People who play and work at a desk for hours need a swivel office chair that supports the back and both arms, rolls, turns and reclines. It is for one adult at a time, indoors, on hard floor or carpet, for several hours a day. The sitter must be able to change the height without getting up, rock back against a resistance that suits their weight, and lock the chair upright. Padded arm supports belong to it, because arms rest there for most of a session.

The chair is sold by post. It travels in pieces, and the buyer puts it together at home with simple hand tools. Floors differ, so buyers must be able to fit standard replacement castors with a plain stem 11 mm thick and 22 mm long.

| Need | Target or limit |
|---|---|
| Yearly volume | 20,000 |
| Sitter | up to 120 kg (1,200 N), no yielding or tipping, upright or reclined |
| Push on the upper back, locked upright | 667 N rearward, no yielding |
| Load on each arm support | 750 N down, or 445 N outward, no yielding |
| Height adjustment, seated | at least 70 mm |
| Lowest seat height under a 75 kg sitter | at most 450 mm |
| Hand force to change height | at most 40 N |
| Recline | at least 12 degrees, stopped at both ends |
| Recline resistance | returns a 75 kg sitter upright; adjustable without tools |
| Clear sitting width | at least 500 mm |
| Width and depth, upright | at most 850 mm each |
| Any packed piece | at most 650 mm in length, width and height |
| Mass | at most 24 kg |

---

## What the loads ask for
The sitter brings 1,200 N, and I allow 255 N for the chair. At the point of tipping two castors carry everything, about 730 N each. The 667 N on the back acts about 457 mm above the recline pivot, which makes 305 N m. That moment, not the sitter's weight, sizes the lock and the back's steel. In an arm support's own steel the outward 445 N is worse than the 750 N downward, because it acts about 340 mm above the seat's underside. In the control the 750 N is worse, because it acts about 334 mm to one side.

## A base that packs flat and doesn't tip
Five castor stems stand on a radius of 345 mm. With each castor trailing 18 mm inward, the tipping line lies (345 − 18) × cos 36° = 265 mm from the column. Four legs would need the wheels 47 mm further out for the same line, where feet catch them.

A one-piece star that ends 10 mm beyond the castor stems needs a square of about 670 mm. That is over the packing limit, and most of the box would be air. So the legs come off. The hub carries five welded steel tongues, and each leg, a 19.05 × 38.1 × 1.4 mm tube, slides 85 mm on to its tongue and takes one screw from below. Beyond the tongue the tube sees 730 N × 237 mm / 1,262 mm³ = 137 MPa; S355 yields at 355. A reamed steel ferrule in each leg takes the standard castor stem.

## Height without getting up
A threaded column is simple, but the sitter has to stand and spin the seat. A bought gas lift with 80 mm of stroke does it seated. It fits by self-holding tapers, 50 mm at the hub and 28 mm at the control, so neither end needs a fastener. Three nested polypropylene sleeves cover the column between hub and control at every height.

The valve button needs about 100 N. A finger on a 12.7 mm cross lever presses it at an arm of about 25 mm, and a paddle under the right thigh reaches 102 mm from the lever. That asks for 2.5 N m / 102 mm = 25 N at the paddle's tip before friction. A gap of 2.5 mm between finger and button keeps the valve shut at rest.

## Where to put the recline pivot
A pivot under the knees keeps the feet on the floor. But moving it 150 mm forward adds 736 N × 0.15 m = 110 N m to what the spring must hold for a 75 kg sitter. I put the pivot 24 mm behind the column instead, and accept that the seat's front edge rises by over 70 mm at full recline.

Seat, back and arm supports then rock as one. The seat plate is a channel that straddles the control housing, and the housing's shaped top edge is the stop at 0 and at 15 degrees. The pivot pin runs in two sintered bushes.

In front, the seat plate lifts a T-bolt that squeezes a coil spring against a bridge on the housing. The spring gives 47 N/mm on an arm of 86 mm. Upright it is 12 mm shorter than free: 12 × 47 × 0.086 = 49 N m. At full recline it is 34 mm shorter and gives about 133 N m. I estimate that a 75 kg sitter with the chair's moving part asks for 35 and 115 N m. A knob round the spring runs a nut along the bolt, from four turns looser to two tighter, and shifts the upright moment from 24 to 61 N m. At the tight end and full recline the spring is about 54 mm long, against 45.7 mm solid.

## One lever, two jobs
Turning the lever works the valve. Pushing it in by 8 mm puts its tip through a hole in the seat plate's far wall, 45 mm from the pivot, and locks the recline. The lock then carries 305 N m / 45 mm = 6.8 kN. Over the 6.3 mm between wall centres that bends the rod to 6,800 × 6.3 / 201 = about 210 MPa, so S355 rod will do. A spring plunger holds the lever in either place.

## Steel under the pads
Back and arm supports stand on bent plates 7.94 mm thick. The back bracket sees 290 N m / 1,261 mm³ = 230 MPa beside its bend; a 6 mm plate would reach 400 and yield. The wing brackets see about 200 MPa at their outer screws, where 6 mm would reach 350 and leave nothing. The back bracket is screwed straight to the seat plate's tail, so its moment passes from steel to steel and not through plywood.

## Pads and covers
The seat has a 15 mm plywood board, the back and wings 12 mm, all with T-nuts driven in from the foam side. Foams are moulded. The seat's cover is stapled into a rebate 1.65 mm deep, so that brackets and dust cloth lie flat on the board. The back and wing covers are sleeves that zip at the foot. The wings lean out 8 degrees, but their inner foam thickens upward, which leaves the face beside the sitter nearly upright.

## Processes at 20,000 a year
- **Housing and seat channel:** progressive dies, the housing from 4 mm sheet and the channel from 3.42 mm. Straps, yoke and bridge are blanked.
- **Legs and tongues:** sawn from stock sections and drilled in jigs, 100,000 of each. This asks for one constant section and straight cuts.
- **Hub and socket:** turned from tube, with 0.25 mm a side left in the bores. The tapers are finished after welding, which would otherwise distort them.
- **Brackets:** laser-cut and bent, with inner radii of about two thicknesses.
- **Sleeves, knob, spring cap, finger, paddle and plugs:** injection moulded, with draft.
- **Boards:** routed. **Foams:** shut moulds. **Covers:** sewn; the wings' outer ones are first to be printed with a warning, which isn't in the model yet.
- **Tilt spring:** coiled, with both ends ground flat. **Pivot pin:** cold headed. **Lever and ferrules:** cut from rod and tube. **Dust cloth:** die-cut.
- **Bought:** gas lift, castors, bushes, T-bolt, plunger, zips, cords and fasteners.

## Order of assembly
1. Weld tongues to hub, ferrules to legs, straps to the seat channel, and socket, yoke and bridge to the housing. Finish the tapers and bush seats, then coat.
2. Press in the bushes, lay the finger in the housing and set the seat plate over it. Pass the lever through and pin the finger. The anvil for that pin comes from the rear, so the pivot pin follows it.
3. Hang the T-bolt and add cap, spring, knob and retainer.
4. Build the pads on their boards and brackets, and close the covers.
5. At home: legs on to the hub, castors in, and control, back and wings on to the seat.
6. Lay the lower sleeve on the hub and slide the other two on to the column. Push the column into the control, then lower the chair into the hub. Sitting down seats both tapers.

## Check against the brief
- **Sitter, tipping:** met by calculation. With the sitter's weight centred 30 mm behind the pivot and 390 mm above it, full recline puts it 24 + 30 × cos 15° + 390 × sin 15° = 154 mm behind the column; the limit is 265.
- **Sitter, yielding:** to be tested. The legs have ample margin. I estimate over 500 N on one castor at full recline, too much for the common rating of 50 kg (490 N), so the castors are rated at 75 kg (736 N). That also covers the 730 N at the point of tipping. The instructions, which aren't in the model yet, must print the rating, so that replacements are no weaker.
- **667 N on the back:** to be tested. Bracket and lock hold, but in 3.42 mm sheet I estimate a local stress near yield at the end of the yoke's weld in the housing. The housing's 4 mm takes about 15% off that. Watch that place first.
- **Arm supports:** to be tested. The brackets hold, but I estimate that a housing of 3.42 mm sheet would start to yield at about 830 N on one wing, a margin of only 1.1. At 4 mm the stress falls at least in proportion: 830 × 4 / 3.42 = 970 N, a margin of 1.3. The wings' moment also passes through the seat's plywood, which still has to be worked out. Thicker sheet would foul the knob, which rises between the walls as the chair reclines.
- **Standard castors:** met; the socket's bore is 11.1 mm wide and 38 mm long. The hard nylon wheels of the bought castors suit carpet; for hard floor, castors with soft treads must still be specified.
- **Height adjustment:** met, 80 mm.
- **Lowest seat height:** to be tested. The unloaded crown stands at 501 mm, so the 170 mm or so of foam above the board must sink by 51.
- **Hand force:** met by calculation. It is 25 N at the tip, and 20 mm further in 2.5 N m / 82 mm, which is 33 N with friction. A paddle 30 mm shorter would take 40 N only 10 mm in from its tip, and friction adds about 2.
- **Recline:** met, 15 degrees with a stop at both ends.
- **Recline resistance:** met by calculation for 75 kg, but missed for the heaviest. A 120 kg sitter needs more than the 145 N m of the tightest setting, and will lie on the rear stop.
- **Sitting width:** met, about 545 mm at the narrowest place between the wings.
- **Width and depth:** met, 755 and 768 mm.
- **Packed pieces:** met; the back with its bracket is the longest, about 580 mm.
- **Mass:** missed, about 26 kg by estimate. The thick brackets and solid tongues are the price of the proof loads.
- **Home assembly:** met; the buyer's screws all take a 4 or 5 mm hex key, and the rest pushes together.
- **Several hours a day:** not shown. Fatigue of the welds and the tilt spring has to be calculated, and an endurance test run, before release.

One more limit: with the castor stems at 325 mm, 750 N on one wing would bring an empty chair to the point of tipping (750 N × 86 mm against 255 N × 248 mm). At 345 mm, 750 N × 69 mm stays below 255 N × 265 mm, but from 255 × 265 / 69 = 980 N the chair still tips. The wings are for someone who is seated, but people will perch on them, so a warning on each wing's outer cover, above the pocket, must forbid sitting there. Whether that is enough stays open. The 667 N and 445 N pushes tip an empty chair too, so the base must be held down for those tests.

## Still to be done
None of these is in the model that follows, and all hold up release, for the brief.

1. Work out a stiffer tilt spring that also brings 120 kg upright, and check that light sitters can still rock back with the knob at its loosest; the knob will turn harder.
2. Ask whoever set the brief: may the chair weigh 27 kg, or is it worth dearer materials to save 3?
3. Add the wings' warning, and ask them too: is it enough, or should the castor stems move out to 370 mm? There 1,200 N on one wing wouldn't tip an empty chair (1,200 N × 49 mm against 255 N × 285 mm).
4. Specify castors with soft treads for hard floor, also rated at 75 kg, and write the instructions with that rating.
5. Work out the seat's plywood under the wings' loads and the fatigue of the welds and the tilt spring, then run the tests named above.

design.py (build123d, millimetres) builds the pieces and their assembly, and ends with product, the parts list, where each made piece names the folder of its shop programs. Its other words: bodies: what moves as one, the first standing still; joins: how the copies of a body hold; joints: a tree, each at 0 in the pose drawn; after: joints that move first; holds_by: the pair that keeps a setting, or hand, or load; stops: copies that meet at the end of a range; loops: pins that close a linkage; followers: pushed along until they touch; springs: their two ends; order: each copy with the way it comes from, and how far; show: about six seconds of the product at work; along: threaded on before the wire is fixed; seat: steadied by a rider; carries: the load of its use; yearly: how many are made in a year; spec: the ratings, loads, sizes and flows of such a product; turn: leaves its place by turning. Part 1 of 2:

FILE: design.py
"""Swivel gaming chair: padded seat, back and wings on a tilt control, a gas lift and a five-leg steel base."""
from functools import cache
from math import atan, cos, degrees, radians, sin, sqrt, tan

from build123d import *


# Base
LEGS, BASE_TURN = 5, 2.5
HUB_D, HUB_H, HUB_Z, HUB_BEVEL = 82.55, 47, 72, 7
SPIGOT_D, SPIGOT_H = 71.5, 2  # centres the lower sleeve
LEG_W, LEG_H, LEG_WALL, LEG_R = 19.05, 38.1, 1.4, 5.5
LEG_L, LEG_Z, LEG_SLOPE, LEG_SCREW = 322, 92, 2.3, 26
# The tongue is bright bar (h11) and the leg cold-drawn tube, whose bore has no weld seam and holds 0.2
TONGUE_W, TONGUE_H, TONGUE_L, TONGUE_R, WELD_GROOVE, TONGUE_LEAD = 15.875, 34.925, 85, 4.5, 4.2, 1.5
HUB_SLOT_W, HUB_SLOT_L, HUB_SLOT_R, TONGUE_SUNK = 16.1, 11.05, 5, 11  # the tongues' slots, open below; a root bears flat on the back
TONGUE_TAP, TONGUE_DRILL = 13, 17  # depths of the M6 thread and of its hole
PLUG_CAP, PLUG_L, PLUG_WALL, PLUG_SQUEEZE = 2, 10, 2.2, 0.7
CASTOR_R, CASTOR_Z = 345, 58
CASTOR_TURNS = (0, -8, -10, 0, -12)
STEM_D, STEM_L = 11, 22  # standard 11 x 22 grip-ring castor stem
FERRULE_D, FERRULE_BORE, FERRULE_L, FERRULE_HOLE, FERRULE_LEAD = 14.287, 11.11, 38, 14.5, 0.5
WHEEL_D, WHEEL_GAP, WHEEL_W, TRAIL, HOOD_D, HOOD_W = 50, 26, 12.5, 18, 57, 36

# Column: a standard gas lift, bought whole, 50 mm at the hub and 28 mm at the control, both tapers 1.5 degrees a side
HUB_BORE, GAS_D, TAPER, WEDGE = 50, 28, tan(radians(1.5)), 0.04
TAPER_STOCK = 0.25  # a side, left in hub and socket until they are welded
STROKE = 80
TUBE_D, TUBE_WALL, TUBE_L, TUBE_Z = 50.8, 1.5, 165, 58
END_T, END_RECESS, ROD_D, ROD_TIP = 3, 3, 10, 8
THRUST_D, THRUST_H, BUMPER_D, BUMPER_H = 19, 7, 22, 12
LINER_L, LINER_BORE, LINER_FLANGE = 70, 28.15, 3  # at the lowest height it stays 8 under the upper sleeve's jaws
BUTTON_D, BUTTON_TRAVEL, BUTTON_GAP = 8, 4, 2.5  # taper, socket and finger stray 2 at most, so the gap keeps the valve shut
# Sleeves: diameter at the foot and at the top, height
LOWER_SLEEVE, MIDDLE_SLEEVE, UPPER_SLEEVE = (75, 67.5, 70), (63.5, 60, 77), (55.2, 54, 65)
SLEEVE_WALL, SLEEVE_LIP, SLEEVE_Z = 1.2, 1.5, 183
SLEEVE_JAWS, JAW_L, JAW_H, JAW_GRIP = 6, 9, 8, 0.6

# Tilt control; y counts from the column's axis and z from the pivot
PIVOT_Y, PIVOT_Z, TILT = 24, 367.5, 15
SHEET, HOUSING_SHEET, BEND_R = 3.42, 4, 2.8  # at full tilt the knob stands between the housing's walls, with 1 to spare a side
PLATE = 7.94  # yoke, straps and brackets
HOUSING_W, HOUSING_FLOOR, HOUSING_Y, CHANNEL_W, CHANNEL_TOP, CHANNEL_EDGE = 66, -39.5, (-28, 86), 78, 18.5, -30
SOCKET_D, SOCKET_Z, SOCKET_L, SOCKET_SPIGOT = 34.925, -44.5, 32.5, 33.3
YOKE_Y, YOKE_Z = (-17, 38), -20.5
BRIDGE_L, BRIDGE_T, BRIDGE_HOLE = 56, 4.76, 28
PIVOT_D, PIVOT_HEAD, PIVOT_GROOVE, PIVOT_CLIP = 11.9, (18, 3.6), 10, (20, 1.2)
BUSH_BORE, BUSH_D, BUSH_L, BUSH_FLANGE = 12, 16, 8, (20, 2)
HANGER_Y, CROSSBAR_D, CROSSBAR_L, CRADLE_W = -62, 9, 28, 6.5  # the bolt's crossbar rocks on the edges of a slot in the seat channel
BOLT_D, BOLT_L, BOLT_THREAD, BOLT_PITCH, RETAINER = 10, 90, 23, 1.5, (18.4, 1.3)
# 47 N/mm on an arm of 86 is 350 N m a radian, more than a 75 kg sitter's weight gains: 49 N m upright and 134 tilted, each -24 to +12 by the knob
SPRING_D, SPRING_WIRE, SPRING_COILS, SPRING_FREE = 46.5, 6.3, 5.25, 91
CAP_FLANGE, GUIDE_Z = 1.5, -12.5
KNOB_TURNS = (-4, 2)  # looser and tighter than it stands
STRAP_W, STRAP_L, STRAP_Y, STRAP_HOLES = 34, 184, (-125, 75), 150
LEVER_D, LEVER_Y, LEVER_Z, LEVER_HOLE, LOCK_HOLE, LEVER_SLOT = 12.7, -21, -1, 13, 13.4, 15
LEVER_TURN, LOCK_SLIDE, LEVER_LEAD = 15, 8, 1
BOSS_D, BOSS_BORE, PIN_D = 20, 12.85, 4  # finger and paddle each sit on the lever by such a boss and a cross pin
FINGER_W, FINGER_TIP, FINGER_Z, FINGER_HEEL, FINGER_PIN = 24, 27, -1, 24, -18  # counted from the lever's axis
NOSE_T, NOSE_ROOT, NOSE_FLUTES, NOSE_FLUTE, NOSE_PITCH = 3.5, 9.5, 3, 3, 7  # the nose is cored out to a floor and ribs
PIN_L, LUG_D, LUG_L, ANVIL_WINDOW = 20, 11, 12.5, 10  # the finger's pin stands in a lug in front, and ends flush with the lever's back
DETENT_D, DETENT_L, DETENT_BALL, DETENT_TRAVEL, DETENT_PROUD = 6, 7, 5, 1.6, 0.8
PLAY = 0.2
# Tension knob and paddle. The knob's rim ends low enough to clear the bridge at full tilt, so a little of the spring is bare
KNOB_D, KNOB_FOOT, KNOB_H, KNOB_Z, KNOB_WALL, KNOB_FLOOR, KNOB_FLUTES, NUT_SEAT, NUT_H = 56, 53.5, 47, -74.5, 2.6, 4, 18, 26, 8.4
PADDLE_X, PADDLE_W, PADDLE_L, PADDLE_T, PADDLE_DROOP = -198, 44, 102, 5, 11
PADDLE_ROOT_R, RIBS, RIB_PITCH, RIB_T, RIB_H, RIB_L = 1.5, 4, 11, 3, 17, 74  # ribs on both faces deepen the blade toward its boss

# Upholstery. A cushion is (centre, half width, reach to -y and to +y, fullness of the outline there: 2 is an ellipse).
# A roll is the rounding from a pad's widest line to its flat middle: (run inward, height, fullness); a belly is the one below.
CLOTH, TURN_UNDER = 1, 22
DUST_T, DUST_INSET = 0.5, 6  # the dust cloth laps over the cover's hem
SEAM_D, SEAM_LIFT = 6, 1  # a seam draws the cloth in along a round furrow, whose centre lies so far off the skin
SEAT = [(-25, 276, (250, 263), (2.4, 4))]
SEAT_BELLY, SEAT_ROLL = (30, 32, 2.2), (45, 33, 2.8)
SEAT_SEAMS = [(53, 0)]  # height of a seam that runs all round, and its rise at the front
PILLOW = [(-25, 278, (250, 245), (3, 3.6))]
PILLOW_BELLY, PILLOW_ROLL = (70, 50, 2.2), (170, 71, 2.4)
PILLOW_SEAMS, BAND_END = [(66, 25), (30, 14)], 30
BACK_CREASE, BACK_WEDGE = 318, 0.001
BACK = [(BACK_CREASE - 68, 268, (250, 90), (6, 8)), (BACK_CREASE + 68, 267, (90, 142), (8, 3))]
BACK_ROLL, REAR_ROLL = (80, 65, 2), (45, 32, 3)
BACK_SEAMS = [[(193, 499), (191, 440), (182, 388), (150, 324)], [(145, 313), (131, 175), (124, 50)],
              [(137, 306), (98, 295), (71, 275), (61, 190), (36, 50)], [(126, 174), (88, 118), (56, 84)]]
BACK_PIPING = [[(188, 391), (220, 424), (246, 453)], [(172, 80), (206, 216), (258, 268)]]
WING = [(170, 165, (170, 183), (6, 2.8))]
WING_ROLL, OUTER_ROLL, WING_WEDGE, GUSSET = (90, 38, 2.2), (50, 31, 3.1), 0.003, 90
POCKET, POCKET_T = (42, 215), 1.5
WING_CORD, BACK_CORD, WELT_CORD = 7, 3.5, 4
ZIP_D, BACK_ZIP, WING_ZIP, PILLOW_ZIP = 4, 70, 30, 45  # the first two reach so high up their pads, the third lies so high
CREASE_TAPE = (250, 16, 2)

# Boards: width, from y, to y, corner radius there, thickness
SEAT_BOARD = (480, -236, 203, (225, 125), 15)
BACK_BOARD = (480, 25, 500, (80, 140), 12)
WING_BOARD = (270, 40, 325, (55, 125), 12)
SCREW_HOLE, TNUT_HOLE, TNUT_FLANGE, TNUT_L = 9, 10, (22, 1.5), 11
STAPLE = (12.8, 10, 0.65)  # crown, leg, wire
HEM_STAPLES, DUST_STAPLES = (12, 25), (17, 80)  # distance from the board's edge and pitch
HEM_Z = STAPLE[2]
REBATE_W, REBATE_D = TURN_UNDER + 1, HEM_Z + CLOTH
# Brackets: where the bend lies, lean, where the pad starts above it, stock, lengths and holes from the bend
BACK_MOUNT = dict(at=(0, 268), turn=0, lean=8, start=47, t=PLATE, r=18, w=120, tip=64, foot=172, rise=240,
                  foot_holes=[(-20, 96), (20, 96)], taps=[(-20, 156), (20, 156)], rise_holes=[(-30, 105), (30, 105), (0, 215)])
WING_MOUNT = dict(at=(293, 20), turn=3, lean=8, start=14, t=PLATE, r=15, w=90, tip=44, foot=165, rise=170,
                  foot_holes=[(-18, 90), (18, 90), (0, 148)], taps=[], rise_holes=[(-28, 82), (28, 82), (0, 150)])


def tilted(y, z, angle):
    """Where a point of the seat lies when that is tilted back."""
    c, s = cos(radians(angle)), sin(radians(angle))
    return PIVOT_Y + (y - PIVOT_Y) * c + z * s, z * c - (y - PIVOT_Y) * s


HUB_TOP = HUB_Z + HUB_H
HUB_SLOT_H = round(LEG_Z - HUB_Z + TONGUE_H / 2 / cos(radians(LEG_SLOPE)) + (TONGUE_SUNK - WELD_GROOVE) * tan(radians(LEG_SLOPE)), 2)
THRUST_Z = TUBE_Z + END_RECESS + END_T
ROD_Z = THRUST_Z + THRUST_H
GAS_Z = ROD_Z + BUMPER_H + STROKE
GAS_TOP = LEVER_Z + FINGER_Z * cos(radians(LEVER_TURN)) - FINGER_TIP * sin(radians(LEVER_TURN))
BUTTON_Z = LEVER_Z + FINGER_Z - BUTTON_GAP
WEB = CHANNEL_TOP - SHEET
INSIDE_W = HOUSING_W - 2 * HOUSING_SHEET
FINGER_L = INSIDE_W - LOCK_SLIDE
BRIDGE_Z, BRIDGE_FRONT, BRIDGE_REAR = WEB - 0.3 - BRIDGE_T, HANGER_Y - BRIDGE_L / 2, HANGER_Y + BRIDGE_L / 2
SPRING_FITTED = BRIDGE_Z - CAP_FLANGE - KNOB_Z - KNOB_FLOOR
HANGER_Z = CHANNEL_TOP + sqrt(CROSSBAR_D ** 2 - CRADLE_W ** 2) / 2
RAISED_Y, RAISED_Z = tilted(HANGER_Y, HANGER_Z, TILT)
HANGER_SWING = TILT - degrees(atan((RAISED_Y - HANGER_Y) / (RAISED_Z - GUIDE_Z)))
RETAINER_Z = KNOB_Z + NUT_SEAT - NUT_H + KNOB_TURNS[0] * BOLT_PITCH - RETAINER[1]
SEAT_Z = PIVOT_Z + CHANNEL_TOP + PLATE

# Side outlines (y, z, corner radius). The housing's top edge is the stop: level in front, at the tilt angle behind.
HOUSING_SIDE = [(HOUSING_Y[0], HOUSING_FLOOR, 0), (HOUSING_Y[0], -28, 0), (BRIDGE_FRONT - 2, -10, 4), (BRIDGE_FRONT - 2, BRIDGE_Z, 2),
                (BRIDGE_REAR + 2, BRIDGE_Z, 2), (BRIDGE_REAR + 2, WEB, 2), (PIVOT_Y + WEB * tan(radians(TILT / 2)), WEB, 40),
                (HOUSING_Y[1], WEB / cos(radians(TILT)) - (HOUSING_Y[1] - PIVOT_Y) * tan(radians(TILT)), 2), (HOUSING_Y[1], HOUSING_FLOOR, 0)]
CHANNEL_SIDE = [(-145, CHANNEL_TOP, 0), (-145, -2, 4), (-70, -16, 10), (-35, CHANNEL_EDGE, 10), (25, CHANNEL_EDGE, 10), (200, -2, 4), (200, CHANNEL_TOP, 0)]

LEG_FRAME = Pos(HUB_D / 2, 0, LEG_Z) * Rot(0, LEG_SLOPE, 0)
FERRULE_IN_LEG = LEG_FRAME.inverse() * Pos(CASTOR_R, 0, CASTOR_Z)
# On the lever: the paddle, the cross pins of finger and paddle, and the detent, whose ball points to the rear just outside the housing's wall
PADDLE_FRAME = Pos(PADDLE_X, 0, 0) * Rot(PADDLE_DROOP, 0, 0)
PIN_FRAMES = [Pos(FINGER_PIN - LOCK_SLIDE / 2, 0, 0) * Rot(90, 0, 0), PADDLE_FRAME]
PIN_SEATS = [PIN_FRAMES[0] * Pos(0, 0, -LEVER_D / 2), PIN_FRAMES[1] * Pos(0, 0, -PIN_L / 2)]
DETENT_FRAME = Pos(-(HOUSING_W - HOUSING_SHEET + LOCK_SLIDE) / 2, LEVER_D / 2 + DETENT_PROUD, 0) * Rot(90, 0, 0)
BACK_PLACE = Pos(*BACK_MOUNT["at"])
WING_PLACES = [Pos(side * WING_MOUNT["at"][0], WING_MOUNT["at"][1]) * Rot(0, 0, side * (WING_MOUNT["turn"] - 90)) for side in (1, -1)]
SEAT_HOLES = [tuple((place * Pos(x, -y)).position)[:2]
              for place, mount in [(BACK_PLACE, BACK_MOUNT), *((p, WING_MOUNT) for p in WING_PLACES)] for x, y in mount["foot_holes"]]
SEAT_HOLES += [(x * STRAP_HOLES / 2, y) for y in STRAP_Y for x in (-1, 1)]
TAP_HOLES = [(x, BACK_MOUNT["at"][1] - y) for x, y in BACK_MOUNT["taps"]]  # their screws end in the back bracket; board and cloth clear the tips
UP = (Align.CENTER, Align.CENTER, Align.MIN)
DOWN = (Align.CENTER, Align.CENTER, Align.MAX)


def rounded(corners):
    """A face through corners (x, y, radius)."""
    with BuildSketch() as face:
        Polygon(*[corner[:2] for corner in corners], align=None)
        for x, y, radius in corners:
            if radius:
                fillet(face.vertices().sort_by_distance((x, y, 0))[0], radius)
    return face.sketch


def turned(*profile):
    """A body of revolution about z, from corners (diameter, z) or (diameter, z, radius)."""
    with BuildPart() as body:
        with BuildSketch(Plane.XZ):
            add(rounded([(d / 2, z, sum(radius)) for d, z, *radius in profile]))
        revolve(axis=Axis.Z)
    return body.part


def ring(outside, bore, height):
    return turned((bore, 0), (outside, 0), (outside, height), (bore, height))


# Base

def hub_bore(z):
    return HUB_BORE - 2 * TAPER * (HUB_TOP - z)


def make_hub():
    """Its slots set the tongues' height, slope and spacing."""
    top = HUB_H + SPIGOT_H
    with BuildPart() as hub:
        add(turned((hub_bore(HUB_Z), 0), (HUB_D, 0), (HUB_D, HUB_H - HUB_BEVEL), (LOWER_SLEEVE[0], HUB_H), (SPIGOT_D, HUB_H),
                   (SPIGOT_D, top), (HUB_BORE + 2, top), (hub_bore(HUB_Z + top - 1), top - 1)))
        with BuildSketch(), PolarLocations(HUB_D / 2, LEGS):
            RectangleRounded(2 * HUB_SLOT_L, HUB_SLOT_W, HUB_SLOT_R)
        extrude(amount=HUB_SLOT_H, mode=Mode.SUBTRACT)
    return hub.part


def leg_bar(section, length):
    """A bar along the leg, its inner end cut upright to stand against the hub."""
    with BuildPart() as bar:
        with BuildSketch(Plane.YZ.offset(length)):
            add(section)
        extrude(amount=-length - 5)
        split(bisect_by=Plane.YZ.rotated((0, -LEG_SLOPE, 0)))
    return bar.part


# The tongue's origin is its root, at the back of the hub's slot
TONGUE_TIP, TONGUE_SCREW = TONGUE_SUNK + TONGUE_L, TONGUE_SUNK + LEG_SCREW


def make_tongue():
    """Fills the leg both ways. Its root is welded from below, inside the slot, so that no bead lies where the leg slides."""
    bar = leg_bar(RectangleRounded(TONGUE_W, TONGUE_H, TONGUE_R), TONGUE_TIP)
    with BuildPart() as tongue:
        with BuildSketch(Plane.YZ.rotated((0, -LEG_SLOPE, 0))):
            RectangleRounded(TONGUE_W - 2 * WELD_GROOVE, TONGUE_H - 2 * WELD_GROOVE, TONGUE_R - WELD_GROOVE)
        extrude(amount=TONGUE_TIP + 5, taper=-45)
        add(bar, mode=Mode.INTERSECT)
        chamfer(tongue.faces().sort_by(Axis.X)[-1].edges(), TONGUE_LEAD)
        with Locations((TONGUE_SCREW, 0, -TONGUE_H / 2)):
            add(turned((0, 0), (6, 0), (6, TONGUE_TAP), (5, TONGUE_TAP), (5, TONGUE_DRILL), (0, TONGUE_DRILL + 1.5)), mode=Mode.SUBTRACT)
    return tongue.part


def make_leg():
    section = RectangleRounded(LEG_W, LEG_H, LEG_R) - RectangleRounded(LEG_W - 2 * LEG_WALL, LEG_H - 2 * LEG_WALL, LEG_R - LEG_WALL)
    with BuildPart() as leg:
        add(leg_bar(section, LEG_L))
        with Locations((LEG_SCREW, 0, 0)):
            Cylinder(3.3, LEG_H, align=DOWN, mode=Mode.SUBTRACT)
        with Locations(FERRULE_IN_LEG):
            Cylinder(FERRULE_HOLE / 2, LEG_H / 2, align=UP, mode=Mode.SUBTRACT)
    return leg.part


def make_ferrule():
    mouth = FERRULE_BORE + 2 * FERRULE_LEAD
    return turned((FERRULE_BORE, FERRULE_LEAD), (mouth, 0), (FERRULE_D, 0), (FERRULE_D, FERRULE_L), (mouth, FERRULE_L), (FERRULE_BORE, FERRULE_L - FERRULE_LEAD))


def make_leg_plug():
    w, h, r = LEG_W - 2 * LEG_WALL + PLUG_SQUEEZE, LEG_H - 2 * LEG_WALL + PLUG_SQUEEZE, LEG_R - LEG_WALL + PLUG_SQUEEZE / 2
    with BuildPart() as plug:
        with BuildSketch():
            RectangleRounded(LEG_H, LEG_W, LEG_R)
        extrude(amount=PLUG_CAP, taper=2)
        with BuildSketch():
            RectangleRounded(h, w, r)
        extrude(amount=PLUG_L, dir=(0, 0, -1), taper=0.55)
        chamfer(plug.edges().group_by(Axis.Z)[0], 0.8)
        with BuildSketch(Plane.XY.offset(-PLUG_L)):
            RectangleRounded(h - 2 * PLUG_WALL, w - 2 * PLUG_WALL, r - PLUG_WALL)
        hollow = extrude(amount=PLUG_L, taper=1, mode=Mode.PRIVATE)
        add(hollow.fillet(0.6, hollow.edges().group_by(Axis.Z)[-1]), mode=Mode.SUBTRACT)
    return plug.part


def make_castor_stem():
    grip = FERRULE_BORE + 0.06  # the split ring springs out against the ferrule; drawn as part of the stem
    return turned((0, -24), (8, -24), (8, -2), (14, -2), (14, 0), (STEM_D, 0), (STEM_D, 14), (grip, 14), (grip, 18), (STEM_D, 18),
                  (STEM_D, STEM_L - 1), (STEM_D - 2, STEM_L), (0, STEM_L))


def make_castor_hood():
    axle = Plane.XZ.shift_origin((TRAIL, 0, WHEEL_D / 2))
    with BuildPart() as hood:
        with BuildSketch(axle):
            Circle(HOOD_D / 2)
            Circle(WHEEL_D / 2 + 1, mode=Mode.SUBTRACT)
        extrude(amount=HOOD_W / 2, both=True)
        with BuildSketch(axle):
            Circle(WHEEL_D / 2 + 2)
            Circle(3.1, mode=Mode.SUBTRACT)
        extrude(amount=WHEEL_GAP / 2 - 0.3, both=True)
        Cylinder(7.5, CASTOR_Z - 2, align=UP)
        split(bisect_by=Plane.XY.offset(WHEEL_D / 3))
        with Locations((0, 0, CASTOR_Z - 24)):
            Cylinder(4.1, 24, align=UP, mode=Mode.SUBTRACT)
    return hood.part


def make_castor_wheels():
    inner, outer = WHEEL_GAP / 2, WHEEL_GAP / 2 + WHEEL_W
    with BuildPart() as wheels:
        with BuildSketch():
            add(rounded([(0, 0, 0), (3, 0, 0), (3, inner, 0), (WHEEL_D / 2, inner, 1), (WHEEL_D / 2, outer - 2, 4),
                         (20, outer - 2, 0), (20, outer - 1, 0), (0, outer, 0)]))
        revolve(axis=Axis.Y)
        mirror(about=Plane.XZ)
    return wheels.part


# Column

def make_column_tube():
    """The gas lift's swaged outer tube; its floor and thrust bearing are drawn as part of it"""
    foot, cone_top, wall = hub_bore(TUBE_Z) + WEDGE, HUB_TOP - TUBE_Z + (TUBE_D - HUB_BORE - WEDGE) / (2 * TAPER), 2 * TUBE_WALL
    floor, race, hole = THRUST_Z - TUBE_Z, ROD_Z - TUBE_Z, ROD_TIP + 0.1
    return turned((foot - wall, 0), (foot, 0), (TUBE_D, cone_top), (TUBE_D, TUBE_L), (TUBE_D - wall, TUBE_L), (TUBE_D - wall, cone_top),
                  (foot - wall, floor), (THRUST_D, floor), (THRUST_D, race), (hole, race), (hole, END_RECESS), (foot - wall, END_RECESS))


def make_liner():
    body = TUBE_D - 2 * TUBE_WALL
    return turned((LINER_BORE, LINER_FLANGE), (TUBE_D - 1, LINER_FLANGE), (TUBE_D - 1, 0), (body, 0), (body, -LINER_L), (LINER_BORE, -LINER_L))

def make_gas_rod():
    """The washer and clip under the tube's floor are drawn as part of its tip"""
    tip, piston = -THRUST_H - END_T - 0.3, GAS_Z - ROD_Z + 20
    return turned((0, tip - 4.6), (ROD_TIP, tip - 4.6), (ROD_TIP, tip - 2.5), (16, tip - 2.5), (16, tip), (ROD_TIP, tip), (ROD_TIP, 0),
                  (ROD_D, 0), (ROD_D, piston), (20, piston), (20, piston + 12), (0, piston + 12))


def socket_bore(z):
    return GAS_D - 0.1 - 2 * TAPER * (z - SOCKET_Z)


def make_gas_cylinder():
    rise = PIVOT_Z - GAS_Z
    top, cone = rise + GAS_TOP, rise + SOCKET_Z - (0.1 - WEDGE) / (2 * TAPER)
    return turned((ROD_D + 0.1, 0), (GAS_D, 0), (GAS_D, cone), (socket_bore(GAS_TOP) + WEDGE, top), (BUTTON_D + 0.1, top), (BUTTON_D + 0.1, top - 12),
                  (0, top - 12), (0, 35 + STROKE), (20.1, 35 + STROKE), (20.1, 20), (ROD_D + 0.1, 20))

def make_gas_button():
    with BuildPart() as button:
        Cylinder(BUTTON_D / 2, BUTTON_Z - GAS_TOP + 12 - BUTTON_TRAVEL, align=DOWN)
        fillet(button.edges().sort_by(Axis.Z)[-1], 2)
    return button.part


def make_bumper():
    return ring(BUMPER_D, ROD_D, BUMPER_H)


def make_lower_sleeve():
    foot, top, h = LOWER_SLEEVE
    return turned((foot - 3, 0), (foot, 0), (top, h - 1), (top - 1.5, h), (top - 3, h))


def make_middle_sleeve():
    """Hangs by its lip on the upper sleeve's flange until the hub lifts it."""
    (foot, top, h), wall, lip = MIDDLE_SLEEVE, 2 * SLEEVE_WALL, UPPER_SLEEVE[0] + 0.4
    return turned((foot - wall, 0), (foot, 0), (top, h - 0.6), (top - 1.2, h), (lip, h), (lip, h - SLEEVE_LIP), (top - wall, h - SLEEVE_LIP))


def upper_sleeve_room():
    (foot, top, h), wall = UPPER_SLEEVE, 2 * SLEEVE_WALL
    return turned((0, 0), (foot - wall, 0), (top - wall, h - SLEEVE_LIP, 0.5), (GAS_D + 0.8 + wall, h - SLEEVE_LIP), (GAS_D + wall, h - JAW_H),
                  (GAS_D + 0.4, h - JAW_H), (GAS_D - JAW_GRIP, h - JAW_H + 0.8), (0, h - JAW_H + 0.8))


def make_upper_sleeve():
    """Springy jaws hang from its top, and grip the gas cylinder with their tips."""
    foot, top, h = UPPER_SLEEVE
    with BuildPart() as sleeve:
        add(turned((0, 0), (foot + 2, 0), (foot + 2, SLEEVE_LIP), (foot, SLEEVE_LIP, 0.3), (top, h - 1), (top - 2, h), (GAS_D + 1, h),
                   (GAS_D + 0.3, h - JAW_H + 1.5), (GAS_D - JAW_GRIP, h - JAW_H + 1), (GAS_D - JAW_GRIP, h - JAW_H), (0, h - JAW_H)))
        add(upper_sleeve_room(), mode=Mode.SUBTRACT)
        with BuildSketch(Plane.XY.offset(h)), PolarLocations(GAS_D / 2, SLEEVE_JAWS, 180 / SLEEVE_JAWS):
            SlotOverall(2 * JAW_L, 1.8)
        extrude(amount=JAW_H + 1, dir=(0, 0, -1), taper=1, mode=Mode.SUBTRACT)
    return sleeve.part


# Tilt control

def folded(width, back, way, walls, sheet=SHEET):
    """A channel along y whose back lies at that height and whose walls, -x and +x, rise that way.
    A wall is (outline, holes); a hole is (y, z, diameter), and a slot has its other end after that."""
    def section(inset, radius):
        half, z = width / 2 - inset, back + way * inset
        return rounded([(-half, z, radius), (half, z, radius), (half, back + way * 70, 0), (-half, back + way * 70, 0)])

    with BuildPart() as channel:
        for side, (outline, holes) in zip((-1, 1), walls):
            with BuildSketch(Plane.YZ):
                add(rounded(outline))
                for y, z, d, *end in holes:
                    if end:
                        SlotCenterPoint(((y + end[0]) / 2, (z + end[1]) / 2), (y, z), d, mode=Mode.SUBTRACT)
                    else:
                        with Locations((y, z)):
                            Circle(d / 2, mode=Mode.SUBTRACT)
            extrude(amount=width, dir=(side, 0, 0))
        with BuildSketch(Plane.XZ):
            add(section(0, BEND_R + sheet))
            add(section(sheet, BEND_R), mode=Mode.SUBTRACT)
        extrude(amount=250, both=True, mode=Mode.INTERSECT)
    return channel.part


PIVOT_HOLE, LEVER_BEARING = (PIVOT_Y, 0, BUSH_BORE + PLAY), (LEVER_Y, LEVER_Z, LEVER_HOLE)
CHANNEL = (CHANNEL_W, CHANNEL_TOP, -1, [(CHANNEL_SIDE, [PIVOT_HOLE, (LEVER_Y, LEVER_Z, LEVER_SLOT, *tilted(LEVER_Y, LEVER_Z, -TILT))]),
                                        (CHANNEL_SIDE, [PIVOT_HOLE, (LEVER_Y, LEVER_Z, LOCK_HOLE)])])
TAIL_HOLES = SEAT_HOLES[:2] + TAP_HOLES
CRADLE_HALF = [(CROSSBAR_L / 2 + 1, CRADLE_W / 2, 1), (BOLT_D / 2 + 1, CRADLE_W / 2, 0.5), (BOLT_D / 2 + 1, BOLT_D / 2 + 1.5, 2)]
CRADLE = [(sx * x, HANGER_Y + sy * y, r) for sx, sy in ((1, 1), (-1, 1), (-1, -1), (1, -1)) for x, y, r in CRADLE_HALF[::sx * sy]]
SPAN, FORK, CORNERS = INSIDE_W / 2 - 0.13, SOCKET_D / 2 + 0.14, ((-1, -1), (1, -1), (1, 1), (-1, 1))
# Flat pieces: outline (x, y, corner radius), holes (x, y, diameter), thickness
BRIDGE = ([(x * (HOUSING_W - HOUSING_SHEET) / 2, y * BRIDGE_L / 2, 2.5) for x, y in CORNERS], [(0, 0, BRIDGE_HOLE)], BRIDGE_T)
YOKE = ([(-SPAN, YOKE_Y[0], 4), (-FORK, YOKE_Y[0], 4), (-FORK, FORK, FORK - 0.1), (FORK, FORK, FORK - 0.1), (FORK, YOKE_Y[0], 4),
         (SPAN, YOKE_Y[0], 4), (SPAN, YOKE_Y[1], 4), (-SPAN, YOKE_Y[1], 4)], [], PLATE)
STRAP = ([(x * STRAP_L / 2, y * STRAP_W / 2, 10) for x, y in CORNERS], [(x * STRAP_HOLES / 2, 0, SCREW_HOLE) for x in (-1, 1)], PLATE)


def plate(outline, holes, thickness):
    with BuildPart() as flat:
        with BuildSketch():
            add(rounded(outline))
            for x, y, d in holes:
                with Locations((x, y)):
                    Circle(d / 2, mode=Mode.SUBTRACT)
        extrude(amount=thickness, dir=(0, 0, 1))
    return flat.part


def housing_walls(bush_seat=BUSH_D):
    return HOUSING_W, HOUSING_FLOOR, 1, [(HOUSING_SIDE, [(PIVOT_Y, 0, bush_seat), LEVER_BEARING])] * 2, HOUSING_SHEET


def make_housing():
    with BuildPart() as housing:
        add(folded(*housing_walls()))
        with Locations((0, 0, HOUSING_FLOOR)):
            Cylinder((SOCKET_SPIGOT + PLAY) / 2, HOUSING_SHEET, align=UP, mode=Mode.SUBTRACT)
    return housing.part


def make_seat_channel():
    """The lever passes its -x wall in a slot, and locks the tilt in a hole of its +x wall. The back bracket is screwed to its tail."""
    with BuildPart() as channel:
        add(folded(*CHANNEL))
        with BuildSketch(Plane.XY.offset(WEB)):
            add(rounded(CRADLE))
            with Locations(*TAIL_HOLES):
                Circle(SCREW_HOLE / 2)
        extrude(amount=SHEET, dir=(0, 0, 1), mode=Mode.SUBTRACT)
    return channel.part


def make_strap():
    return plate(*STRAP)


def make_bridge():
    """Lies on the housing's walls and takes the spring's thrust."""
    return plate(*BRIDGE)


def make_yoke():
    """Ties the top of the socket to the walls."""
    return plate(*YOKE)


SOCKET_SHOULDER = HOUSING_FLOOR + HOUSING_SHEET - SOCKET_Z


def make_socket():
    """Its shoulder stands on the housing's floor, and so sets the height of the gas lift's button."""
    return turned((socket_bore(SOCKET_Z) + 1, 0), (SOCKET_SPIGOT - 1, 0), (SOCKET_SPIGOT, 0.5), (SOCKET_SPIGOT, SOCKET_SHOULDER), (SOCKET_D, SOCKET_SHOULDER),
                  (SOCKET_D, SOCKET_L), (socket_bore(SOCKET_Z + SOCKET_L), SOCKET_L), (socket_bore(SOCKET_Z + 0.5), 0.5))


PIVOT_GRIP, PIVOT_L, PIVOT_GROOVE_W = CHANNEL_W + 0.8, CHANNEL_W + 6, PIVOT_CLIP[1] + 0.05


def make_pivot_pin():
    (head, head_h), d, groove = PIVOT_HEAD, PIVOT_D, -PIVOT_GRIP
    return turned((0, -PIVOT_L), (d - 1.5, -PIVOT_L), (d, 0.75 - PIVOT_L), (d, groove - PIVOT_GROOVE_W), (PIVOT_GROOVE, groove - PIVOT_GROOVE_W),
                  (PIVOT_GROOVE, groove), (d, groove), (d, 0), (head, 0), (head, head_h - 1), (head - 2, head_h), (0, head_h))


def make_pivot_bush():
    """Its flange spaces the seat channel from the housing."""
    (flange, t), body = BUSH_FLANGE, BUSH_D + 0.04
    return turned((BUSH_BORE, t - BUSH_L), (body, t - BUSH_L), (body, 0), (flange, 0), (flange, t), (BUSH_BORE, t))


def make_tension_bolt():
    with BuildPart() as bolt:
        Cylinder(BOLT_D / 2, BOLT_L, align=DOWN)
        Cylinder(CROSSBAR_D / 2, CROSSBAR_L, rotation=(0, 90, 0))
    return bolt.part


def make_retainer():
    # Its teeth are drawn as a plain bore
    return ring(RETAINER[0], BOLT_D - 0.06, RETAINER[1])


def make_spring():
    return ring(SPRING_D, SPRING_D - 2 * SPRING_WIRE, SPRING_FITTED)


def spring_cap_room():
    tip = GUIDE_Z - BRIDGE_Z
    return turned((0, tip - 1), (BOLT_D + 0.6, tip - 1), (BOLT_D + 0.6, tip + 1), (BRIDGE_HOLE - 4.5, -4), (BRIDGE_HOLE - 4, 3), (0, 3))


def make_spring_cap():
    """Centres the spring under the bridge, and guides the bolt in its tip."""
    spigot, coil, tip = BRIDGE_HOLE - 0.3, SPRING_D - 2 * SPRING_WIRE - 1.5, GUIDE_Z - BRIDGE_Z - 1
    return less(turned((0, 3), (spigot - 0.2, 3), (spigot, 0), (SPRING_D, 0), (SPRING_D, -CAP_FLANGE), (coil, -CAP_FLANGE), (coil - 0.3, -4),
                       (spigot, -5, 1), (BOLT_D + 5, tip), (0, tip)), spring_cap_room())


def make_knob():
    """A fluted cup round the spring. The spring presses its floor down, and its boss on to the nut."""
    top, lean = NUT_SEAT + KNOB_FLOOR, degrees(atan((KNOB_D - KNOB_FOOT) / 2 / KNOB_H))
    with BuildPart() as knob:
        add(turned((24, 0), (KNOB_FOOT - 2, 0), (KNOB_FOOT, 1), (KNOB_D, KNOB_H), (KNOB_D - 2 * KNOB_WALL, KNOB_H), (KNOB_FOOT - 2 * KNOB_WALL, KNOB_FLOOR, 0.7),
                   (31, KNOB_FLOOR, 1), (25, top), (BOLT_D + 0.6, top), (BOLT_D + 0.6, NUT_SEAT - NUT_H + 0.4), (RETAINER[0] + 1.2, NUT_SEAT - NUT_H + 0.4)))
        with PolarLocations(KNOB_FOOT / 2 + 5.2, KNOB_FLUTES), Locations(Rot(0, lean, 0)):
            Cylinder(6, 3 * KNOB_H, mode=Mode.SUBTRACT)
        with BuildSketch():
            RegularPolygon(8.22, 6, major_radius=False)  # narrows to grip an M10 nut, 16 across flats
        extrude(amount=NUT_SEAT, taper=0.55, mode=Mode.SUBTRACT)
    return knob.part


LEVER_END = PADDLE_X - PADDLE_W / 2


def make_lever():
    """Turned, it works the gas lift's valve; pushed in, its tip locks the tilt."""
    with BuildPart() as lever:
        with BuildSketch(Plane.YZ.offset(LEVER_END)):
            Circle(LEVER_D / 2)
        extrude(amount=HOUSING_W / 2 - LEVER_END)
        chamfer(lever.edges().filter_by(GeomType.CIRCLE), LEVER_LEAD)
        with Locations(*PIN_FRAMES):
            Cylinder(PIN_D / 2, BOSS_D, mode=Mode.SUBTRACT)
        with Locations(DETENT_FRAME):
            Cylinder(DETENT_D / 2, BOSS_D, align=UP, mode=Mode.SUBTRACT)
    return lever.part


def make_finger():
    """Its nose lies over the gas lift's button and its heel rests on the socket; its boss stops the lever's slide at either wall.
    Through the window behind the lug an anvil backs the lever while the cross pin is pressed in."""
    front = Plane.XZ.shift_origin((FINGER_PIN, 0, 0))
    with BuildPart() as finger:
        with BuildSketch(Plane.XZ.offset(-5)), Locations((0, FINGER_Z - 0.25)):
            Rectangle(FINGER_W + 1, NOSE_ROOT, align=(Align.CENTER, Align.MIN))
        with BuildSketch(Plane.XZ.offset(-FINGER_TIP)), Locations((0, FINGER_Z)):
            Rectangle(FINGER_W, NOSE_T, align=(Align.CENTER, Align.MIN))
        loft()
        with BuildSketch(Plane.XZ), Locations((0, FINGER_Z + NOSE_T)), GridLocations(NOSE_PITCH, 0, NOSE_FLUTES, 1):
            RectangleRounded(NOSE_FLUTE, BOSS_D, 1, align=(Align.CENTER, Align.MIN))
        extrude(amount=FINGER_TIP, dir=(0, 1, 0), taper=-0.6, mode=Mode.SUBTRACT)
        with BuildSketch(Plane.XZ):
            RectangleRounded(FINGER_W, FINGER_HEEL, 3, align=(Align.CENTER, Align.MAX))
        extrude(amount=-LEVER_Y - SOCKET_D / 2, dir=(0, 1, 0), taper=2)
        Cylinder(BOSS_D / 2, FINGER_L, rotation=(0, 90, 0))
        with BuildSketch(front):
            Circle(LUG_D / 2)
        extrude(amount=LUG_L, taper=2)
        Cylinder(BOSS_BORE / 2, FINGER_L, rotation=(0, 90, 0), mode=Mode.SUBTRACT)
        with Locations(front):
            Cylinder(PIN_D / 2 + 0.05, PIN_L, align=UP, mode=Mode.SUBTRACT)
            Cone(ANVIL_WINDOW / 2 + 0.2, ANVIL_WINDOW / 2, BOSS_D / 2, align=DOWN, mode=Mode.SUBTRACT)
    return finger.part


def make_paddle():
    """Its boss lies in line with the lever, so that a push on it doesn't cock the lock."""
    half = PADDLE_W / 2
    with BuildPart() as rib:
        with BuildSketch():
            Rectangle(RIB_T, RIB_L + 2, align=(Align.CENTER, Align.MAX))
        extrude(amount=RIB_H / 2, taper=1)
        split(bisect_by=Plane((0, 0, RIB_H / 2), z_dir=(0, (RIB_H - PADDLE_T) / 2, -RIB_L)))
        mirror(about=Plane.XY)
    with BuildPart() as paddle:
        with BuildSketch(Plane.YZ) as side:
            Rectangle(PADDLE_L, PADDLE_T, align=(Align.MAX, Align.CENTER))
            Circle(BOSS_D / 2)
            fillet(side.vertices().filter_by_position(Axis.X, -BOSS_D / 2, 0), PADDLE_ROOT_R)
        extrude(amount=half, both=True)
        fillet(paddle.edges().filter_by(Axis.Z), 10)
        fillet(paddle.faces().sort_by(Axis.Y)[0].edges().filter_by(Axis.X), 2)
        with GridLocations(RIB_PITCH, 0, RIBS, 1):
            add(rib)
        with Locations(Pos(half, 0, 0) * Rot(0, -90, 0)):
            add(turned((0, 0), (BOSS_D, 0), (BOSS_D, PADDLE_W + 4, 3), (0, PADDLE_W + 4.5)))
        Cylinder(BOSS_BORE / 2, PADDLE_W, rotation=(0, 90, 0), mode=Mode.SUBTRACT)
        Cylinder(PIN_D / 2 + 0.05, 2 * BOSS_D, mode=Mode.SUBTRACT)
    return paddle.part


def make_cross_pin():
    # A slotted spring pin, drawn closed
    return ring(PIN_D + 0.06, 0.6 * PIN_D, PIN_L)


def make_detent_sleeve():
    """A spring plunger. Its ball clicks out on either side of the housing's wall, and so keeps the lock in or out."""
    top, body = DETENT_TRAVEL + DETENT_L, DETENT_D + 0.04
    return turned((DETENT_BALL + 0.1, DETENT_TRAVEL), (body, DETENT_TRAVEL), (body, top), (0, top), (0, top - 0.5), (DETENT_BALL + 0.1, top - 0.5))


def make_detent_ball():
    with BuildPart() as ball:
        Sphere(DETENT_BALL / 2, align=UP)
    return ball.part


# Upholstery

def oval(angle, full):
    """A point on a unit oval of that fullness."""
    c, s = cos(radians(angle)), sin(radians(angle))
    r = (abs(c) ** full + abs(s) ** full) ** (-1 / full)
    return r * c, r * s


def outline(cushion, inset, height=0, wedge=(0, 0)):
    """A cushion's outline, so far in and so high. wedge (rate, y): the height grows with the distance above y."""
    centre, half, reach, full = cushion
    points = []
    for angle in range(-90, 270, 10):
        side = 0 < angle < 180
        u, v = oval(angle, full[side])
        y = centre + (reach[side] - inset) * v
        points.append(((half - inset) * u, y, height * (1 + wedge[0] * (y - wedge[1]))))
    return Wire([Edge.make_spline(points, periodic=True, parameters=list(range(37)))])


def rows(roll, depth):
    """(inset, height) along a roll, so deep under the skin."""
    run, height, full = roll
    points = [oval(angle, full) for angle in range(0, 73, 6)]
    return [(run - (run - depth) * u, (height - depth) * v / points[-1][1]) for u, v in points]


def padded(cushions, roll, depth, belly=None, wedge=(0, 0)):
    """The cushions as one body, so deep under the skin, standing on z = 0. Without a belly it is half a pad."""
    levels = rows(roll, depth)
    if belly:
        levels = [(inset, belly[1] - z) for inset, z in rows(belly, depth)[:0:-1]] + [(inset, belly[1] + z) for inset, z in levels]
    with BuildPart() as pad:
        for cushion in cushions:
            add(Solid.make_loft([outline(cushion, inset, z, wedge) for inset, z in levels]))
    return pad.part


def cord(stations, diameter):
    """A round cord through stations (point, outward normal)."""
    with BuildPart() as piece:
        for k, (point, normal) in enumerate(stations):
            way = stations[min(k + 1, len(stations) - 1)][0] - stations[max(k - 1, 0)][0]
            with BuildSketch(Plane(point, way.cross(normal).cross(way), way)):
                Circle(diameter / 2)
        loft()
    return piece.part


def on_skin(skin, rays):
    """The stations at which rays (start, way) from inside a pad leave it."""
    return [max(skin.find_intersection_points(Axis(start, way)), key=lambda hit: hit[0].dot(Vector(way))) for start, way in rays]


def furrow(skin, rays, depth):
    """The room that a seam takes out of a pad; it runs out at both ends."""
    first, *stations, last = on_skin(skin, rays)
    first, last = ((point + normal * SEAM_D / 2, normal) for point, normal in (first, last))
    return cord([first, *stations, last], SEAM_D + 2 * depth)


def plan_rays(line, side):
    with BuildLine() as plan:
        FilletPolyline([(side * x, y) for x, y in line], radius=15)
    path = plan.wire()
    count = round(path.length / 9)
    return [(path @ (k / count), (0, 0, 1)) for k in range(count + 1)]


def level_ray(cushion, angle, height):
    return (0, cushion[0], height), (cos(radians(angle)), sin(radians(angle)), 0)


def seam_height(seam, angle):
    return seam[0] + seam[1] * min(sin(radians(angle)), 0) ** 2


def ring_furrows(skin, cushion, seams, depth):
    """Seams that start and end at the rear."""
    angles = [95 - depth / 4, *range(105, 436, 10), 445 + depth / 4]
    return [cord(on_skin(skin, [level_ray(cushion, a, seam_height(seam, a)) for a in angles]), SEAM_D + 2 * depth) for seam in seams]


@cache
def seat_pad(depth):
    skin = padded(SEAT, SEAT_ROLL, -SEAM_LIFT, SEAT_BELLY)
    return less(padded(SEAT, SEAT_ROLL, depth, SEAT_BELLY), *ring_furrows(skin, SEAT[0], SEAT_SEAMS, depth))


@cache
def pillow_pad(depth):
    skin = padded(PILLOW, PILLOW_ROLL, -SEAM_LIFT, PILLOW_BELLY)
    high, low = (seam_height(seam, -BAND_END) for seam in PILLOW_SEAMS)
    heights = (low + 6 - depth, (low + high) / 2, high - 6 + depth)
    band_ends = [cord(on_skin(skin, [level_ray(PILLOW[0], a, z) for z in heights]), SEAM_D + 2 * depth) for a in (-BAND_END, 180 + BAND_END)]
    return less(padded(PILLOW, PILLOW_ROLL, depth, PILLOW_BELLY), *ring_furrows(skin, PILLOW[0], PILLOW_SEAMS, depth), *band_ends)


@cache
def back_shape(depth):
    return padded(BACK, BACK_ROLL, depth, wedge=(BACK_WEDGE, BACK_CREASE))


@cache
def back_front_pad(depth):
    skin = back_shape(-SEAM_LIFT)
    return less(back_shape(depth), *[furrow(skin, plan_rays(seam, side), depth) for seam in BACK_SEAMS for side in (-1, 1)])


@cache
def back_rear_pad(depth):
    return padded(BACK, REAR_ROLL, depth)

@cache
def wing_inner_pad(depth):
    skin, pad = (padded(WING, WING_ROLL, d, wedge=(WING_WEDGE, WING[0][0])) for d in (-SEAM_LIFT, depth))
    rays = [((0, GUSSET, 0), (5 * cos(radians(a)), 0, sin(radians(a)))) for a in range(10, 171, 16)]
    return less(pad, furrow(skin, rays, depth))


@cache
def wing_outer_pad(depth):
    return padded(WING, OUTER_ROLL, depth)


def less(body, *rooms):
    with BuildPart() as piece:
        add(body)
        for room in rooms:
            add(room, mode=Mode.SUBTRACT)
    return piece.part


def base_and_skin(pad):
    return pad.faces().sort_by(lambda face: face.bounding_box(optimal=False).max.Z)


def cover(pad, opening=None):
    """The cloth on a pad. On a half pad it ends at the widest line; on a whole one it is turned under as far as the opening."""
    faces, bases = [], []
    for depth in (0, CLOTH):
        base, *skin = base_and_skin(pad(depth))
        faces += skin
        bases.append(base.outer_wire())
    if opening:
        under, *edge, over = opening.faces().sort_by(Axis.Z)
        faces += [Face(bases[0], [under.outer_wire()]), *edge, Face(bases[1], [over.outer_wire()])]
    else:
        faces.append(Face(bases[0], [bases[1]]))
    return Solid(Shell(faces))


def board_outline(board, inset=0):
    width, y0, y1, (r0, r1), _ = board
    x = width / 2 - inset
    return [(-x, y0 + inset, r0 - inset), (x, y0 + inset, r0 - inset), (x, y1 - inset, r1 - inset), (-x, y1 - inset, r1 - inset)]


def board_room(board):
    return plate(board_outline(board), [], board[-1])

def board_holes(mount):
    return [(x, y - mount["start"]) for x, y in mount["rise_holes"]]


def bend_start(mount):
    return mount["r"] * tan(radians(45 - mount["lean"] / 2))


def leg_outline(mount, leg, clear=0):
    """A bracket's "foot" or "rise", tapered beyond its pair of holes; y counts from the bend."""
    w, tip, end = mount["w"] / 2 + clear, mount["tip"] / 2 + clear, mount[leg] + clear
    start, waist = bend_start(mount), mount[leg + "_holes"][0][1] + 5
    return [(-w, start, 0), (-w, waist, 30), (-tip, end, 12), (tip, end, 12), (w, waist, 30), (w, start, 0)]


def bracket_room(mount):
    """Room for the bracket and its screw heads in a rear half pad."""
    with BuildPart() as room:
        with Locations((0, -mount["start"])):
            add(plate(leg_outline(mount, "rise", 0.5), [], mount["t"] + 0.2))
        with Locations(*board_holes(mount)):
            Cylinder(9, mount["t"] + 5, align=UP)
    return room.part


def seat_opening():
    return plate(board_outline(SEAT_BOARD, TURN_UNDER), [], CLOTH)


def pillow_opening():
    return Solid.extrude(Face(outline(PILLOW[0], PILLOW_BELLY[0] + TURN_UNDER)), (0, 0, CLOTH))


def make_seat_board():
    """The cover's hem and its staples lie in a shallow rebate, so that dust cloth and brackets bear flat."""
    with BuildPart() as board:
        add(plate(board_outline(SEAT_BOARD), [(x, y, TNUT_HOLE) for x, y in SEAT_HOLES + TAP_HOLES], SEAT_BOARD[-1]))
        with BuildSketch():
            add(rounded(board_outline(SEAT_BOARD, -1)))
            add(rounded(board_outline(SEAT_BOARD, REBATE_W)), mode=Mode.SUBTRACT)
        extrude(amount=REBATE_D, mode=Mode.SUBTRACT)
    return board.part


def make_back_board():
    return plate(board_outline(BACK_BOARD), [(x, y, TNUT_HOLE) for x, y in board_holes(BACK_MOUNT)], BACK_BOARD[-1])


def make_wing_board():
    return plate(board_outline(WING_BOARD), [(x, y, TNUT_HOLE) for x, y in board_holes(WING_MOUNT)], WING_BOARD[-1])


DUST_CLOTH = (board_outline(SEAT_BOARD, DUST_INSET), [(x, y, SCREW_HOLE) for x, y in SEAT_HOLES + TAP_HOLES], DUST_T)


def make_dust_cloth():
    return plate(*DUST_CLOTH)


def make_seat_foam():
    return less(seat_pad(CLOTH), Pos(0, 0, -HEM_Z) * board_room(SEAT_BOARD))


def make_seat_cover():
    return cover(seat_pad, seat_opening())


def make_pillow_foam():
    return pillow_pad(CLOTH)


def make_pillow_cover():
    return cover(pillow_pad, pillow_opening())


def make_crease_tape(rise=0):
    """Hook tape, glued in a trench of the foam; its loop half is sewn into the cross seam, and holds the cover down in the crease."""
    (length, width, t), ((crease, _),) = CREASE_TAPE, on_skin(back_shape(CLOTH), [((0, BACK_CREASE, 0), (0, 0, 1))])
    with BuildPart() as tape, Locations(crease - Vector(0, 0, t)):
        Box(length, width, t + rise, align=UP)
    return tape.part


def make_back_foam():
    return less(back_front_pad(CLOTH), board_room(BACK_BOARD), make_crease_tape(rise=20))


def make_back_cover():
    return cover(back_front_pad)


def make_rear_foam():
    return less(back_rear_pad(CLOTH), bracket_room(BACK_MOUNT))


def make_rear_cover():
    return less(cover(back_rear_pad), bracket_room(BACK_MOUNT))


def make_wing_foam():
    return less(wing_inner_pad(CLOTH), board_room(WING_BOARD))


def make_wing_cover():
    return cover(wing_inner_pad)


def make_outer_foam():
    return less(wing_outer_pad(CLOTH), bracket_room(WING_MOUNT))


def make_outer_cover():
    return less(cover(wing_outer_pad), bracket_room(WING_MOUNT))


def make_pocket():
    with BuildPart() as pocket:
        with Locations((0, sum(POCKET) / 2, WING_CORD / 2)):
            Box(400, POCKET[1] - POCKET[0], 50, align=UP)
        add(wing_outer_pad(-POCKET_T), mode=Mode.INTERSECT)
        add(wing_outer_pad(0), mode=Mode.SUBTRACT)
    return pocket.part


def rim(cushion, diameter, start=0):
    """Points of a cord that lies against a half pad's edge, once round from its foot, or from its top if start is 0.5."""
    seam = outline(cushion, 0.1 - diameter / 2)
    return [seam @ ((start + k / 40) % 1) for k in range(40)]


def flat_cord(points, diameter):
    return cord([(point, Vector(0, 0, 1)) for point in points], diameter)


def make_wing_piping():
    return flat_cord([point for point in rim(WING[0], WING_CORD) if point.Y > POCKET[0] - 5], WING_CORD)


def make_back_welt():
    """The top-stitched edge where front and rear cover meet."""
    lower = [point for point in rim(BACK[0], WELT_CORD) if BACK_ZIP - 20 < point.Y < BACK_CREASE - 15]
    upper = [point for point in rim(BACK[1], WELT_CORD) if point.Y > BACK_CREASE + 15]
    return flat_cord([point for point in lower if point.X > 0] + upper + [point for point in lower if point.X < 0], WELT_CORD)


def foot_zip(cushion, mount, reach):
    """Closes the sleeve round both lower corners, and passes in front of the bracket."""
    return flat_cord([point + Vector(0, 0, 0.6 * ZIP_D * (abs(point.X) < mount["w"])) for point in rim(cushion, ZIP_D, 0.5) if point.Y < reach], ZIP_D)


def make_back_zip():
    return foot_zip(BACK[0], BACK_MOUNT, BACK_ZIP)


def make_wing_zip():
    return foot_zip(WING[0], WING_MOUNT, WING_ZIP)


def make_pillow_zip():
    """Across the rear, where the foam goes in."""
    seam = outline(PILLOW[0], 0.3 - ZIP_D / 2, PILLOW_ZIP)
    return flat_cord([seam @ (k / 40) for k in range(14, 27)], ZIP_D)


def make_back_piping(line, side):
    return cord(on_skin(back_shape(0.1 - BACK_CORD / 2), plan_rays(line, side)), BACK_CORD)


def bracket(mount):
    """The foot lies under the seat and runs to -y; the upright leans out from the bend at the origin."""
    t, angle = mount["t"], 90 - mount["lean"]
    foot, rise = (plate(leg_outline(mount, leg), [(x, y, SCREW_HOLE) for x, y in mount[leg + "_holes"]] + [(x, y, 8) for x, y in taps], t)
                  for leg, taps in (("foot", mount["taps"]), ("rise", [])))
    with BuildPart() as piece:
        add(Rot(180, 0, 0) * foot)
        revolve(piece.faces().sort_by(Axis.Y)[-1], Axis((0, -bend_start(mount), mount["r"]), (1, 0, 0)), angle)
        add(Rot(angle, 0, 0) * Pos(0, 0, -t) * rise)
    return piece.part


def make_back_bracket():
    """Its foot lies on the seat channel's tail and is screwed to it, so that the back's moment goes from steel to steel."""
    return bracket(BACK_MOUNT)


def make_wing_bracket():
    return bracket(WING_MOUNT)


# Standard parts

def make_button_screw(d, length, head, head_h, key):
    with BuildPart() as screw:
        add(turned((0, -length), (d - 1.2, -length), (d, 0.6 - length), (d, 0), (head, 0), (head, 0.15 * head_h), (0.9 * head, 0.4 * head_h),
                   (0.68 * head, 0.76 * head_h), (0.4 * head, head_h), (0, head_h)))
        with BuildSketch(Plane.XY.offset(head_h)):
            RegularPolygon(key / 2, 6, major_radius=False)
        extrude(amount=-0.6 * head_h, mode=Mode.SUBTRACT)
    return screw.part


def make_t_nut():
    (flange, t), barrel = TNUT_FLANGE, TNUT_HOLE + 0.08  # its four prongs are left off
    return turned((8, -TNUT_L), (barrel, -TNUT_L), (barrel, 0), (flange, 0), (flange, t), (8, t))


def make_staple():
    crown, leg, wire = STAPLE
    with BuildPart() as staple:
        with BuildSketch(Plane.XZ):
            with Locations((0, -wire)):
                Rectangle(crown, leg + wire, align=(Align.CENTER, Align.MIN))
            Rectangle(crown - 2 * wire, leg, align=(Align.CENTER, Align.MIN), mode=Mode.SUBTRACT)
        extrude(amount=0.45, both=True)
    return staple.part


def make_nut():
    with BuildPart() as nut:
        with BuildSketch():
            RegularPolygon(8, 6, major_radius=False)
            Circle(BOLT_D / 2, mode=Mode.SUBTRACT)
        extrude(amount=NUT_H)
    return nut.part


def make_e_clip(groove, outside, thickness):
    with BuildPart() as clip:
        with BuildSketch():
            Circle(outside / 2)
            Circle(groove / 2, mode=Mode.SUBTRACT)
            Rectangle(outside, 0.85 * groove, align=(Align.MIN, Align.CENTER), mode=Mode.SUBTRACT)
        extrude(amount=thickness)
    return clip.part


SPOKES = [Rot(0, 0, BASE_TURN - 90 + k * 360 / LEGS) for k in range(LEGS)]
LEG_PLACES = [spoke * LEG_FRAME for spoke in SPOKES]
CASTORS = [spoke * Pos(CASTOR_R, 0, 0) * Rot(0, 0, turn) for spoke, turn in zip(SPOKES, CASTOR_TURNS)]
MOUNT_FRAME = Pos(0, 0, SEAT_Z)
SEAT_FRAME = MOUNT_FRAME * Pos(0, 0, DUST_T)
BACK_FRAME = MOUNT_FRAME * BACK_PLACE * Rot(90 - BACK_MOUNT["lean"], 0, 0) * Pos(0, BACK_MOUNT["start"], 0)
WING_FRAMES = [MOUNT_FRAME * place * Rot(90 - WING_MOUNT["lean"], 0, 0) * Pos(0, WING_MOUNT["start"], 0) for place in WING_PLACES]
